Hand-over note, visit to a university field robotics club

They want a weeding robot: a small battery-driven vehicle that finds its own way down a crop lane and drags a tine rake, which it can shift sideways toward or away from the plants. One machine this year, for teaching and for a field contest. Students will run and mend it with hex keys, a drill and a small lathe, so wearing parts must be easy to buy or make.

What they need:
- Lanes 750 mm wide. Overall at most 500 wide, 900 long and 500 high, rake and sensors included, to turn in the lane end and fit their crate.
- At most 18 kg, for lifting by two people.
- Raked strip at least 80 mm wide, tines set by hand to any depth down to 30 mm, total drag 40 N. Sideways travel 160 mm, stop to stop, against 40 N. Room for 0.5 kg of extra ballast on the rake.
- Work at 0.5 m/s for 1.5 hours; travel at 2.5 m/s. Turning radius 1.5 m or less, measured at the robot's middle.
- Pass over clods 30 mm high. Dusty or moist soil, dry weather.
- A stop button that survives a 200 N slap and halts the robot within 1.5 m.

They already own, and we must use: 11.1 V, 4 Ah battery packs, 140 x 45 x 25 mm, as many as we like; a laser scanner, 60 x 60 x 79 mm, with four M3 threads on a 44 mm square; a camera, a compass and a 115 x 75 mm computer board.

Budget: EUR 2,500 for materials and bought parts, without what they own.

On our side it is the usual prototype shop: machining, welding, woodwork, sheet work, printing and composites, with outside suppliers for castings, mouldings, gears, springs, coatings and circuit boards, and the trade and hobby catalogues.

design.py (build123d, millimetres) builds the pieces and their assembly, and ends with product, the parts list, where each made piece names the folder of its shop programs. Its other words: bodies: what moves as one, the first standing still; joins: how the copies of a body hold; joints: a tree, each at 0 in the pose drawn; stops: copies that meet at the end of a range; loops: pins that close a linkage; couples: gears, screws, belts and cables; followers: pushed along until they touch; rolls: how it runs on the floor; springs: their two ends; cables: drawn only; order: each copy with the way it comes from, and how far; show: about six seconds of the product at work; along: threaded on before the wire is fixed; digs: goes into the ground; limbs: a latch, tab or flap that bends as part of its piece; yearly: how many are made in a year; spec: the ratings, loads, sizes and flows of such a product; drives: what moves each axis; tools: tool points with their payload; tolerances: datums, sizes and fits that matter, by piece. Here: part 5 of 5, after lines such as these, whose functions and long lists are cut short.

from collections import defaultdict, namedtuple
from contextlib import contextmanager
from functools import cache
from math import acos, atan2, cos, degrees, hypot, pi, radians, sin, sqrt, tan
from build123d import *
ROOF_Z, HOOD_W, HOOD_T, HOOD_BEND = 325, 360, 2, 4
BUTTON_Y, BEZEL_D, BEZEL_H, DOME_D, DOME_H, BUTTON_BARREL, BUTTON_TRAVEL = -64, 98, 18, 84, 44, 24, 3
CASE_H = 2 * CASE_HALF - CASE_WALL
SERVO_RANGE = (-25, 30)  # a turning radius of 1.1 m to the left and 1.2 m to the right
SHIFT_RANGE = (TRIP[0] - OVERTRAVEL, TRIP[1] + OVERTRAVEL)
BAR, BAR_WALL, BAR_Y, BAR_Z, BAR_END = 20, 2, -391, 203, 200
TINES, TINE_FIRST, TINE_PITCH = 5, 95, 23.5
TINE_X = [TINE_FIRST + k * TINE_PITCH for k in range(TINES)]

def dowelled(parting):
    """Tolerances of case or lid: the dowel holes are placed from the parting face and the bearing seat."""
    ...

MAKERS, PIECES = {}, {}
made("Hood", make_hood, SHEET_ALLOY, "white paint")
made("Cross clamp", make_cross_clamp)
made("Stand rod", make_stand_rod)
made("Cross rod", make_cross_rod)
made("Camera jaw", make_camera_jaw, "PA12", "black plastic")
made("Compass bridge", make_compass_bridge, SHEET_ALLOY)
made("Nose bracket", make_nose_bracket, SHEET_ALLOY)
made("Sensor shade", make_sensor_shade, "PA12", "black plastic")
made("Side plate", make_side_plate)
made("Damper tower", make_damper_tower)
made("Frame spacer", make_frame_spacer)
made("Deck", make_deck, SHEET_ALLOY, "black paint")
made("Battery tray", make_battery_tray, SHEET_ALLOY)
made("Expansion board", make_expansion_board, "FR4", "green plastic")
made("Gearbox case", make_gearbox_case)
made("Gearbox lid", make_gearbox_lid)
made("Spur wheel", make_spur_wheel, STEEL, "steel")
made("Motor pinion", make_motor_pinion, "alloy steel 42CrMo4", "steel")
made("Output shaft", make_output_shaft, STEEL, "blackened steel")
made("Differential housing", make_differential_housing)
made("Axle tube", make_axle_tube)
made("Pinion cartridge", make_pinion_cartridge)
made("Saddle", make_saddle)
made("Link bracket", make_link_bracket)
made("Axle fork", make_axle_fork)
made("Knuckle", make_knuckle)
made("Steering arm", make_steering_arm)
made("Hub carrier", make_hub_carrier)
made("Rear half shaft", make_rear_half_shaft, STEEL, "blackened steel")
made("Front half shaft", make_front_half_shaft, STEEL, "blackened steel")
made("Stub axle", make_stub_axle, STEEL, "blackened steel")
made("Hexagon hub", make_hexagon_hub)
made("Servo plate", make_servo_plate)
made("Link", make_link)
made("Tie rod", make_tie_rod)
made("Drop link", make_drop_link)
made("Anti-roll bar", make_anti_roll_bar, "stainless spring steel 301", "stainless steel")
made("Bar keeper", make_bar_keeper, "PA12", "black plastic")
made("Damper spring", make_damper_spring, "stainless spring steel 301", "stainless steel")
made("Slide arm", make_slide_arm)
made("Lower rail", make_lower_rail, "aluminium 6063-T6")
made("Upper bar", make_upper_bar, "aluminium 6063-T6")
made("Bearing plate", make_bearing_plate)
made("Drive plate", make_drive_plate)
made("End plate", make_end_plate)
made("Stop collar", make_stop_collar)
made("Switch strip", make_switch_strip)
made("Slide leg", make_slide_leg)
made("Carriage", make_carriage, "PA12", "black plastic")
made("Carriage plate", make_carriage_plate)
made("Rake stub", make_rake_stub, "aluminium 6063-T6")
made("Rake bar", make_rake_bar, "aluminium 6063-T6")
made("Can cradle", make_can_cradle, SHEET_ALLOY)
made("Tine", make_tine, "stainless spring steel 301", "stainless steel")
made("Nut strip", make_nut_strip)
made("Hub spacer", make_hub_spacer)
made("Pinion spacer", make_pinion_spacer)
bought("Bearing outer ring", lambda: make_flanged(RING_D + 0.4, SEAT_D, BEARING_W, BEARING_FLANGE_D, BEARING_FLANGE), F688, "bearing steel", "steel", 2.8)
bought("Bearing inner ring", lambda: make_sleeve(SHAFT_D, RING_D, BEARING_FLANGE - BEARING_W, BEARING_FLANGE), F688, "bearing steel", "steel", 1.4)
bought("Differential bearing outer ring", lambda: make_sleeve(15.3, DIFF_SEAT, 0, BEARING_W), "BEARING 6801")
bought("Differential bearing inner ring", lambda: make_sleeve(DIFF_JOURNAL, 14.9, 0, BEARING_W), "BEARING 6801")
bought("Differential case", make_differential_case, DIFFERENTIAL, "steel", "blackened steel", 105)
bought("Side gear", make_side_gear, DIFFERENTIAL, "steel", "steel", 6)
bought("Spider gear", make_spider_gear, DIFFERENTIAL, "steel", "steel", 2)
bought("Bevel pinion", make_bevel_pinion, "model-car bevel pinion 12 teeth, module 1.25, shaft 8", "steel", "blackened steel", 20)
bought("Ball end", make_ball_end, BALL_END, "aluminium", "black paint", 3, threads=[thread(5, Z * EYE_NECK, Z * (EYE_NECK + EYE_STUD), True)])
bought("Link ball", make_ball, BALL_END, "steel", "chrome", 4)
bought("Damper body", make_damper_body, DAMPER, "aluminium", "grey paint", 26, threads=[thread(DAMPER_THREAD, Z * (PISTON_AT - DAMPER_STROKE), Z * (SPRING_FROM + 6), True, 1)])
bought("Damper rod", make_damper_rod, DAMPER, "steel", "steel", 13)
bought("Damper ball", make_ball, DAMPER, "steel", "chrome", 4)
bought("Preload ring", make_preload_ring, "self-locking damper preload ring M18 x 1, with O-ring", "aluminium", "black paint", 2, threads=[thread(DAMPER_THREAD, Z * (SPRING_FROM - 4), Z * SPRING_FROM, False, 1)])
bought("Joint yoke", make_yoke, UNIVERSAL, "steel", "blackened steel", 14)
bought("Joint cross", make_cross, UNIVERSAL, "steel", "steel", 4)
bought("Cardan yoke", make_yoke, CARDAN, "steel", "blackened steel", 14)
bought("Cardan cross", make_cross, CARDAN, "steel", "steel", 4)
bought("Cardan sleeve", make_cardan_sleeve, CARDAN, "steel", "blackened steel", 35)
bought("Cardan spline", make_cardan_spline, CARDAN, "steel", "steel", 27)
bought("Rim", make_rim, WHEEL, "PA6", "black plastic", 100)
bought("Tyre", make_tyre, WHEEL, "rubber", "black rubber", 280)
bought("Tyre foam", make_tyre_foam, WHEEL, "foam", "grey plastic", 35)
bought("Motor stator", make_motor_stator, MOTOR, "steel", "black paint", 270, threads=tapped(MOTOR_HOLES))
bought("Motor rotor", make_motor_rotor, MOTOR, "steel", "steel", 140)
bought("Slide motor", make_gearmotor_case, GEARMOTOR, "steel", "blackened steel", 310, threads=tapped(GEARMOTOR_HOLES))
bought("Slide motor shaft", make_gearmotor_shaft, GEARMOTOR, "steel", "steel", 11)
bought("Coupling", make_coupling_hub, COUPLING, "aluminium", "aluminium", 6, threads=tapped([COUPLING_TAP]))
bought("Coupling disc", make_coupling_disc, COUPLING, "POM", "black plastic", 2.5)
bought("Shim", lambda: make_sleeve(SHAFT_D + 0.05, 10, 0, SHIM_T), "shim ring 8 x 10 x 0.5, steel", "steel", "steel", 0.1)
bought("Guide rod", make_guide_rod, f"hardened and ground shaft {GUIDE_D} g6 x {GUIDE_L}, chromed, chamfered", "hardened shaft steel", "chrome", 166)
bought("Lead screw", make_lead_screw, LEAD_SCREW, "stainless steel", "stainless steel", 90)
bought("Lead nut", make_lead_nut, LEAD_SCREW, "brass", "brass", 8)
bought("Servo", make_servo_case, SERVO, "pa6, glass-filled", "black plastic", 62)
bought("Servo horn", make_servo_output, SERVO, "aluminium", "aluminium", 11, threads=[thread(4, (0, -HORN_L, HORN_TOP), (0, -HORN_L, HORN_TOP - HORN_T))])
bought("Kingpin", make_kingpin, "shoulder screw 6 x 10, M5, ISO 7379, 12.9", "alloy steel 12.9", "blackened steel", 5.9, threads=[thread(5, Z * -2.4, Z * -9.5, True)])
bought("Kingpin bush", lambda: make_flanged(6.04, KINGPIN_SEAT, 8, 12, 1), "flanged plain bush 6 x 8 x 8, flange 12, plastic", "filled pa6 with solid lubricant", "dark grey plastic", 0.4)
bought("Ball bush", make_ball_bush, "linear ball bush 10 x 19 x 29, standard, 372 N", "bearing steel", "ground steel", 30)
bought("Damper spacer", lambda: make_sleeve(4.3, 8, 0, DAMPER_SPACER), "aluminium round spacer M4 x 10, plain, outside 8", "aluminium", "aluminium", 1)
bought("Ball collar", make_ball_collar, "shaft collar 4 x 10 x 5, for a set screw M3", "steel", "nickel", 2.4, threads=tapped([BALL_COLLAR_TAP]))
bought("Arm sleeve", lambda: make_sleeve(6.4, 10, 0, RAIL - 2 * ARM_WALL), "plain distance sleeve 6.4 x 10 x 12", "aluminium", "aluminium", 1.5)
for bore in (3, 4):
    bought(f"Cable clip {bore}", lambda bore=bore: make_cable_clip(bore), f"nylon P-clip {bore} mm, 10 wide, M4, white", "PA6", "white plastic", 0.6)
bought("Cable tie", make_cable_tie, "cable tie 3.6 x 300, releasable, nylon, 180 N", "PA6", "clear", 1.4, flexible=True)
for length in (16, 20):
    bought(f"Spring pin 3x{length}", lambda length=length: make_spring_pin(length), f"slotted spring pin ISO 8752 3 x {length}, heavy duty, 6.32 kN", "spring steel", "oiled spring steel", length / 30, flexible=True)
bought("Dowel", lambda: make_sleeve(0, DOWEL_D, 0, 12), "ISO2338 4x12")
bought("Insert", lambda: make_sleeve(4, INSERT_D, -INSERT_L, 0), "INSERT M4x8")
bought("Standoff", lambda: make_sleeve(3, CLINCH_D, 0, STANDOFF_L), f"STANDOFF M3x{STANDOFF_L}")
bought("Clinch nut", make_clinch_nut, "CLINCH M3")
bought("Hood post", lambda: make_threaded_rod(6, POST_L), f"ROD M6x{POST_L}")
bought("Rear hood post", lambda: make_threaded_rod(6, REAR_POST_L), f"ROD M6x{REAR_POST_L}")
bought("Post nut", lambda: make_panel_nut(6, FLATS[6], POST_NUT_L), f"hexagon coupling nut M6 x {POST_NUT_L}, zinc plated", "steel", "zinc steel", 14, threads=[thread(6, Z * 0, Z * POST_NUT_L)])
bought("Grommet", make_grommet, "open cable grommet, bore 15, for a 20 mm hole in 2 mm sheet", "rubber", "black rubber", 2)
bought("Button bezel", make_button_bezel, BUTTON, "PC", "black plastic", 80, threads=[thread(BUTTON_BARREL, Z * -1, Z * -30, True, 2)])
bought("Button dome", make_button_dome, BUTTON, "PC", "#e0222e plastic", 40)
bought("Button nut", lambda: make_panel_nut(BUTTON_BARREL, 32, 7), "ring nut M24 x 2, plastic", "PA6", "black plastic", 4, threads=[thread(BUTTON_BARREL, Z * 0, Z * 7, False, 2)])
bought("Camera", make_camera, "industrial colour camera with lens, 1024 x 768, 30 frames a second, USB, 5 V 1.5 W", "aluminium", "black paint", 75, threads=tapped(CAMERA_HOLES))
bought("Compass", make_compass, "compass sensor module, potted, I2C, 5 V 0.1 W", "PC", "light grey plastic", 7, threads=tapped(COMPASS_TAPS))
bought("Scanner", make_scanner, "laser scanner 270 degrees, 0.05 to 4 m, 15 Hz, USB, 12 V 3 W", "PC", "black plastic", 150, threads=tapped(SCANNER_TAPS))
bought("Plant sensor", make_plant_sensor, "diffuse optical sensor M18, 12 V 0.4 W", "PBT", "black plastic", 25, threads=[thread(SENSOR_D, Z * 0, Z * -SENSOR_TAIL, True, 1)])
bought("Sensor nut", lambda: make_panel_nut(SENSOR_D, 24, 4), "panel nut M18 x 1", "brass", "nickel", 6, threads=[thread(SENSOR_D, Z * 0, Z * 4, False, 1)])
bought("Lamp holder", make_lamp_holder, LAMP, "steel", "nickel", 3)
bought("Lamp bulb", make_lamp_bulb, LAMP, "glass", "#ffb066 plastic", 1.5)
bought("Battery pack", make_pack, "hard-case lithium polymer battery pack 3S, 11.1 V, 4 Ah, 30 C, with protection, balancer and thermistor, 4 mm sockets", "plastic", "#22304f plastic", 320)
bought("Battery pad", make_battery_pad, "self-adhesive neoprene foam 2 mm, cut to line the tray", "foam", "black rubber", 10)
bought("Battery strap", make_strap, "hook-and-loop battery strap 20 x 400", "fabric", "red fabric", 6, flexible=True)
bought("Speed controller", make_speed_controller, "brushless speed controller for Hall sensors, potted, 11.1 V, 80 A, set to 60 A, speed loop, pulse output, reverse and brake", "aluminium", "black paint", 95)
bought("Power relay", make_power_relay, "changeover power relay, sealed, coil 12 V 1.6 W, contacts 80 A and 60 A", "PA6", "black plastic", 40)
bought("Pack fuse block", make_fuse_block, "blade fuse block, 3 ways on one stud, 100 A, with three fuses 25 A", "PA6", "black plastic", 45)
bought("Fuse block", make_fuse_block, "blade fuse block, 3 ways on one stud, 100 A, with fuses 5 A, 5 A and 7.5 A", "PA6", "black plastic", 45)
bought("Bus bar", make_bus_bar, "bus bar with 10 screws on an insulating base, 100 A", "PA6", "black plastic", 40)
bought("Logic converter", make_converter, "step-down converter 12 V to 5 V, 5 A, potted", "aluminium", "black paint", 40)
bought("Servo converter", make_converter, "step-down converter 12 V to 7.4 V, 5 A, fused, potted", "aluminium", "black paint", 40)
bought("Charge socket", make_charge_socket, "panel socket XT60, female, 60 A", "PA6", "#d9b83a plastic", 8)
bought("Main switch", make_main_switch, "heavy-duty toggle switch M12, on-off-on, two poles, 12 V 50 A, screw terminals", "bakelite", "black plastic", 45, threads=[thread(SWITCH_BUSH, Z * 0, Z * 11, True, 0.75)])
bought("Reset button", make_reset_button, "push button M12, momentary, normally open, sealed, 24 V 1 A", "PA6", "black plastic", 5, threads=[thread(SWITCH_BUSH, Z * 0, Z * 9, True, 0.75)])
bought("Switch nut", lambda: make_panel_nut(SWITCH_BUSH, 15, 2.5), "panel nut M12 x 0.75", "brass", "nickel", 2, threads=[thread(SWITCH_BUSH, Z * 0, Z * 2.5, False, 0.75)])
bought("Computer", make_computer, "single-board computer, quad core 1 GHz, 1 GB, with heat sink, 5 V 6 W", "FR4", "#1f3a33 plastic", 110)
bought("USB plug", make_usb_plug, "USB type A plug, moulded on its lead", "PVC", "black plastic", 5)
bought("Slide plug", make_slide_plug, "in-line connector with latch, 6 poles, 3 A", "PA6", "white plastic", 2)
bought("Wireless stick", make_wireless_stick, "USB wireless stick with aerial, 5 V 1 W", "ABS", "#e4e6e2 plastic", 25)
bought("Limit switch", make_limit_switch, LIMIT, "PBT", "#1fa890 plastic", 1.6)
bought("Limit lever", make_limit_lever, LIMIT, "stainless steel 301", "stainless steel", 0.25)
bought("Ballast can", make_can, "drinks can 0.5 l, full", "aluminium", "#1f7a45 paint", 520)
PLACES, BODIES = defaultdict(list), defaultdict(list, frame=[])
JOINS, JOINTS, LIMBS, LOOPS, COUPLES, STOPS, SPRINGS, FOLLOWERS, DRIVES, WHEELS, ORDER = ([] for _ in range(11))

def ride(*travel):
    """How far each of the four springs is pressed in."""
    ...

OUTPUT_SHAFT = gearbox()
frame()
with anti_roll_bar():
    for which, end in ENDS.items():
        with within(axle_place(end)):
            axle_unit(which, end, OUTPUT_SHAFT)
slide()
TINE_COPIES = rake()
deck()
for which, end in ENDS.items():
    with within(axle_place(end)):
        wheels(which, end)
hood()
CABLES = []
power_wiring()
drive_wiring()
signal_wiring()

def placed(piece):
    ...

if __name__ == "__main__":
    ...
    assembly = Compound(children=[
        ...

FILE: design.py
        *placed("Hexagon hub"),  # Hexagon hub
        *placed("Servo plate"),  # Servo plate
        *placed("Link"),  # Link
        *placed("Tie rod"),  # Tie rod
        *placed("Drop link"),  # Drop link
        *placed("Anti-roll bar"),  # Anti-roll bar
        *placed("Bar keeper"),  # Bar keeper
        *placed("Damper spring"),  # Damper spring
        *placed("Slide arm"),  # Slide arm
        *placed("Lower rail"),  # Lower rail
        *placed("Upper bar"),  # Upper bar
        *placed("Bearing plate"),  # Bearing plate
        *placed("Drive plate"),  # Drive plate
        *placed("End plate"),  # End plate
        *placed("Stop collar"),  # Stop collar
        *placed("Switch strip"),  # Switch strip
        *placed("Slide leg"),  # Slide leg
        *placed("Carriage"),  # Carriage
        *placed("Carriage plate"),  # Carriage plate
        *placed("Rake stub"),  # Rake stub
        *placed("Rake bar"),  # Rake bar
        *placed("Can cradle"),  # Can cradle
        *placed("Tine"),  # Tine
        *placed("Nut strip"),  # Nut strip
        *placed("Hub spacer"),  # Hub spacer
        *placed("Pinion spacer"),  # Pinion spacer
        *placed("Bearing outer ring"),  # Bearing outer ring
        *placed("Bearing inner ring"),  # Bearing inner ring
        *placed("Differential bearing outer ring"),  # Differential bearing outer ring
        *placed("Differential bearing inner ring"),  # Differential bearing inner ring
        *placed("Differential case"),  # Differential case
        *placed("Side gear"),  # Side gear
        *placed("Spider gear"),  # Spider gear
        *placed("Bevel pinion"),  # Bevel pinion
        *placed("Ball end"),  # Ball end
        *placed("Link ball"),  # Link ball
        *placed("Damper body"),  # Damper body
        *placed("Damper rod"),  # Damper rod
        *placed("Damper ball"),  # Damper ball
        *placed("Preload ring"),  # Preload ring
        *placed("Joint yoke"),  # Joint yoke
        *placed("Joint cross"),  # Joint cross
        *placed("Cardan yoke"),  # Cardan yoke
        *placed("Cardan cross"),  # Cardan cross
        *placed("Cardan sleeve"),  # Cardan sleeve
        *placed("Cardan spline"),  # Cardan spline
        *placed("Rim"),  # Rim
        *placed("Tyre"),  # Tyre
        *placed("Tyre foam"),  # Tyre foam
        *placed("Motor stator"),  # Motor stator
        *placed("Motor rotor"),  # Motor rotor
        *placed("Slide motor"),  # Slide motor
        *placed("Slide motor shaft"),  # Slide motor shaft
        *placed("Coupling"),  # Coupling
        *placed("Coupling disc"),  # Coupling disc
        *placed("Shim"),  # Shim
        *placed("Guide rod"),  # Guide rod
        *placed("Lead screw"),  # Lead screw
        *placed("Lead nut"),  # Lead nut
        *placed("Servo"),  # Servo
        *placed("Servo horn"),  # Servo horn
        *placed("Kingpin"),  # Kingpin
        *placed("Kingpin bush"),  # Kingpin bush
        *placed("Ball bush"),  # Ball bush
        *placed("Damper spacer"),  # Damper spacer
        *placed("Ball collar"),  # Ball collar
        *placed("Arm sleeve"),  # Arm sleeve
        *placed("Cable clip 3"),  # Cable clip 3
        *placed("Cable clip 4"),  # Cable clip 4
        *placed("Cable tie"),  # Cable tie
        *placed("Spring pin 3x16"),  # Spring pin 3x16
        *placed("Spring pin 3x20"),  # Spring pin 3x20
        *placed("Dowel"),  # Dowel
        *placed("Insert"),  # Insert
        *placed("Standoff"),  # Standoff
        *placed("Clinch nut"),  # Clinch nut
        *placed("Hood post"),  # Hood post
        *placed("Rear hood post"),  # Rear hood post
        *placed("Post nut"),  # Post nut
        *placed("Grommet"),  # Grommet
        *placed("Button bezel"),  # Button bezel
        *placed("Button dome"),  # Button dome
        *placed("Button nut"),  # Button nut
        *placed("Camera"),  # Camera
        *placed("Compass"),  # Compass
        *placed("Scanner"),  # Scanner
        *placed("Plant sensor"),  # Plant sensor
        *placed("Sensor nut"),  # Sensor nut
        *placed("Lamp holder"),  # Lamp holder
        *placed("Lamp bulb"),  # Lamp bulb
        *placed("Battery pack"),  # Battery pack
        *placed("Battery pad"),  # Battery pad
        *placed("Battery strap"),  # Battery strap
        *placed("Speed controller"),  # Speed controller
        *placed("Power relay"),  # Power relay
        *placed("Pack fuse block"),  # Pack fuse block
        *placed("Fuse block"),  # Fuse block
        *placed("Bus bar"),  # Bus bar
        *placed("Logic converter"),  # Logic converter
        *placed("Servo converter"),  # Servo converter
        *placed("Charge socket"),  # Charge socket
        *placed("Main switch"),  # Main switch
        *placed("Reset button"),  # Reset button
        *placed("Switch nut"),  # Switch nut
        *placed("Computer"),  # Computer
        *placed("USB plug"),  # USB plug
        *placed("Slide plug"),  # Slide plug
        *placed("Wireless stick"),  # Wireless stick
        *placed("Limit switch"),  # Limit switch
        *placed("Limit lever"),  # Limit lever
        *placed("Ballast can"),  # Ballast can
        *placed("Sunk screw M4x10"),  # Sunk screw M4x10
        *placed("Set screw M4x5"),  # Set screw M4x5
        *placed("Cap screw M4x12"),  # Cap screw M4x12
        *placed("Button screw M4x10"),  # Button screw M4x10
        *placed("Button screw M4x12"),  # Button screw M4x12
        *placed("Button screw M5x16"),  # Button screw M5x16
        *placed("Cap screw M4x25"),  # Cap screw M4x25
        *placed("Lock nut M4"),  # Lock nut M4
        *placed("Set screw M3x3"),  # Set screw M3x3
        *placed("Cap screw M3x12"),  # Cap screw M3x12
        *placed("Cap screw M3x10"),  # Cap screw M3x10
        *placed("Cap screw M4x10"),  # Cap screw M4x10
        *placed("Cap screw M5x35"),  # Cap screw M5x35
        *placed("Thin nut M5"),  # Thin nut M5
        *placed("Cap screw M5x12"),  # Cap screw M5x12
        *placed("Cap screw M4x8"),  # Cap screw M4x8
        *placed("Cap screw M4x20"),  # Cap screw M4x20
        *placed("Cap screw M4x30"),  # Cap screw M4x30
        *placed("Cap screw M5x25"),  # Cap screw M5x25
        *placed("Tapping screw 2.9x13"),  # Tapping screw 2.9x13
        *placed("Set screw M4x4"),  # Set screw M4x4
        *placed("Set screw M4x6"),  # Set screw M4x6
        *placed("Set screw M4x16"),  # Set screw M4x16
        *placed("Thin nut M4"),  # Thin nut M4
        *placed("Button screw M3x12"),  # Button screw M3x12
        *placed("Cap screw M3x20"),  # Cap screw M3x20
        *placed("Button screw M3x8"),  # Button screw M3x8
        *placed("Button screw M3x25"),  # Button screw M3x25
        *placed("Lock nut M3"),  # Lock nut M3
        *placed("Cap screw M2x10"),  # Cap screw M2x10
        *placed("Button screw M4x8"),  # Button screw M4x8
        *placed("Button screw M6x55"),  # Button screw M6x55
        *placed("Button screw M6x40"),  # Button screw M6x40
        *placed("Lock nut M6"),  # Lock nut M6
        *placed("Cap screw M4x6"),  # Cap screw M4x6
        *placed("Bolt M6x25"),  # Bolt M6x25
        *placed("Nut M6"),  # Nut M6
        *placed("Cap screw M3x8"),  # Cap screw M3x8
        *placed("Washer M5"),  # Washer M5
        *placed("Cap screw M5x20"),  # Cap screw M5x20
        *placed("Lock nut M5"),  # Lock nut M5
        *placed("Cap screw M3x6"),  # Cap screw M3x6
        *placed("Button screw M3x6"),  # Button screw M3x6
        *placed("Washer M8"),  # Washer M8
        *placed("Lock nut M8"),  # Lock nut M8
        *placed("Washer M6"),  # Washer M6
        *placed("Cap screw M3x16"),  # Cap screw M3x16
        *placed("Bolt M6x16"),  # Bolt M6x16
    ])

product = {
    "name": "Field robot with shifting tine rake",
    "yearly": 1,
    "pieces": PIECES,
    "bodies": BODIES,
    "joins": JOINS,
    "joints": JOINTS,
    "limbs": LIMBS,
    "stops": STOPS,
    "loops": LOOPS,
    "couples": COUPLES,
    "followers": FOLLOWERS,
    "springs": SPRINGS,
    "drives": DRIVES,
    "rolls": {"along": [0, 1, 0], "wheels": WHEELS, "driven_by": "rear differential"},
    "digs": TINE_COPIES,
    "tools": [{"on": "Rake bar-1", "at": [TINE_X[TINES // 2], BAR_Y, BAR_Z], "payload_kg": 0.5}],  # more ballast, on top of the can
    "tolerances": {"Gearbox case": dowelled(CASE_H), "Gearbox lid": dowelled(0)},
    "order": ORDER,
    "cables": CABLES,
    "show": [
        {"light": True, "seconds": 0.2},
        {"move": {"traction": 450, "rake shift": -140, **ride(0, 0, 0, 0)}, "seconds": 1.5},
        {"move": {"traction": 900, "rake shift": 0, "steering": SERVO_RANGE[1], **ride(6, 6, 0, 0)}, "seconds": 1.4},
        {"move": {"traction": 1350, "rake shift": -140, "steering": SERVO_RANGE[0], **ride(0, 0, 5, 5)}, "seconds": 1.4},
        {"move": {"traction": 1800, "rake shift": 0, "steering": 0, **ride(0, 0, 0, 0)}, "seconds": 1.4},
        {"move": {"traction": 1800, "stop button": BUTTON_TRAVEL, **ride(0, 0, 0, 0)}, "seconds": 0.3},
    ],
    "spec": {
        "grams": 15000,
        "volts": 11.1,
        "run_hours": 1.5,
        "work": [{"drive": "rake shift", "by": "motor", "out": "rake shift", "travel": SHIFT_RANGE[1] - SHIFT_RANGE[0], "newtons": 40, "rated": 50}],
        "loads": [
            *[{"on": tine, "newtons": 8, "way": [0, -1, 0], "at": [x, BAR_Y, 10]} for tine, x in zip(TINE_COPIES, TINE_X)],  # 40 N of drag in all
            {"on": "Button bezel-1", "newtons": 200, "way": [0, 0, -1], "at": [0, BUTTON_Y, ROOF_Z + BEZEL_H]},  # a hand slaps the stop button
        ],
    },
}
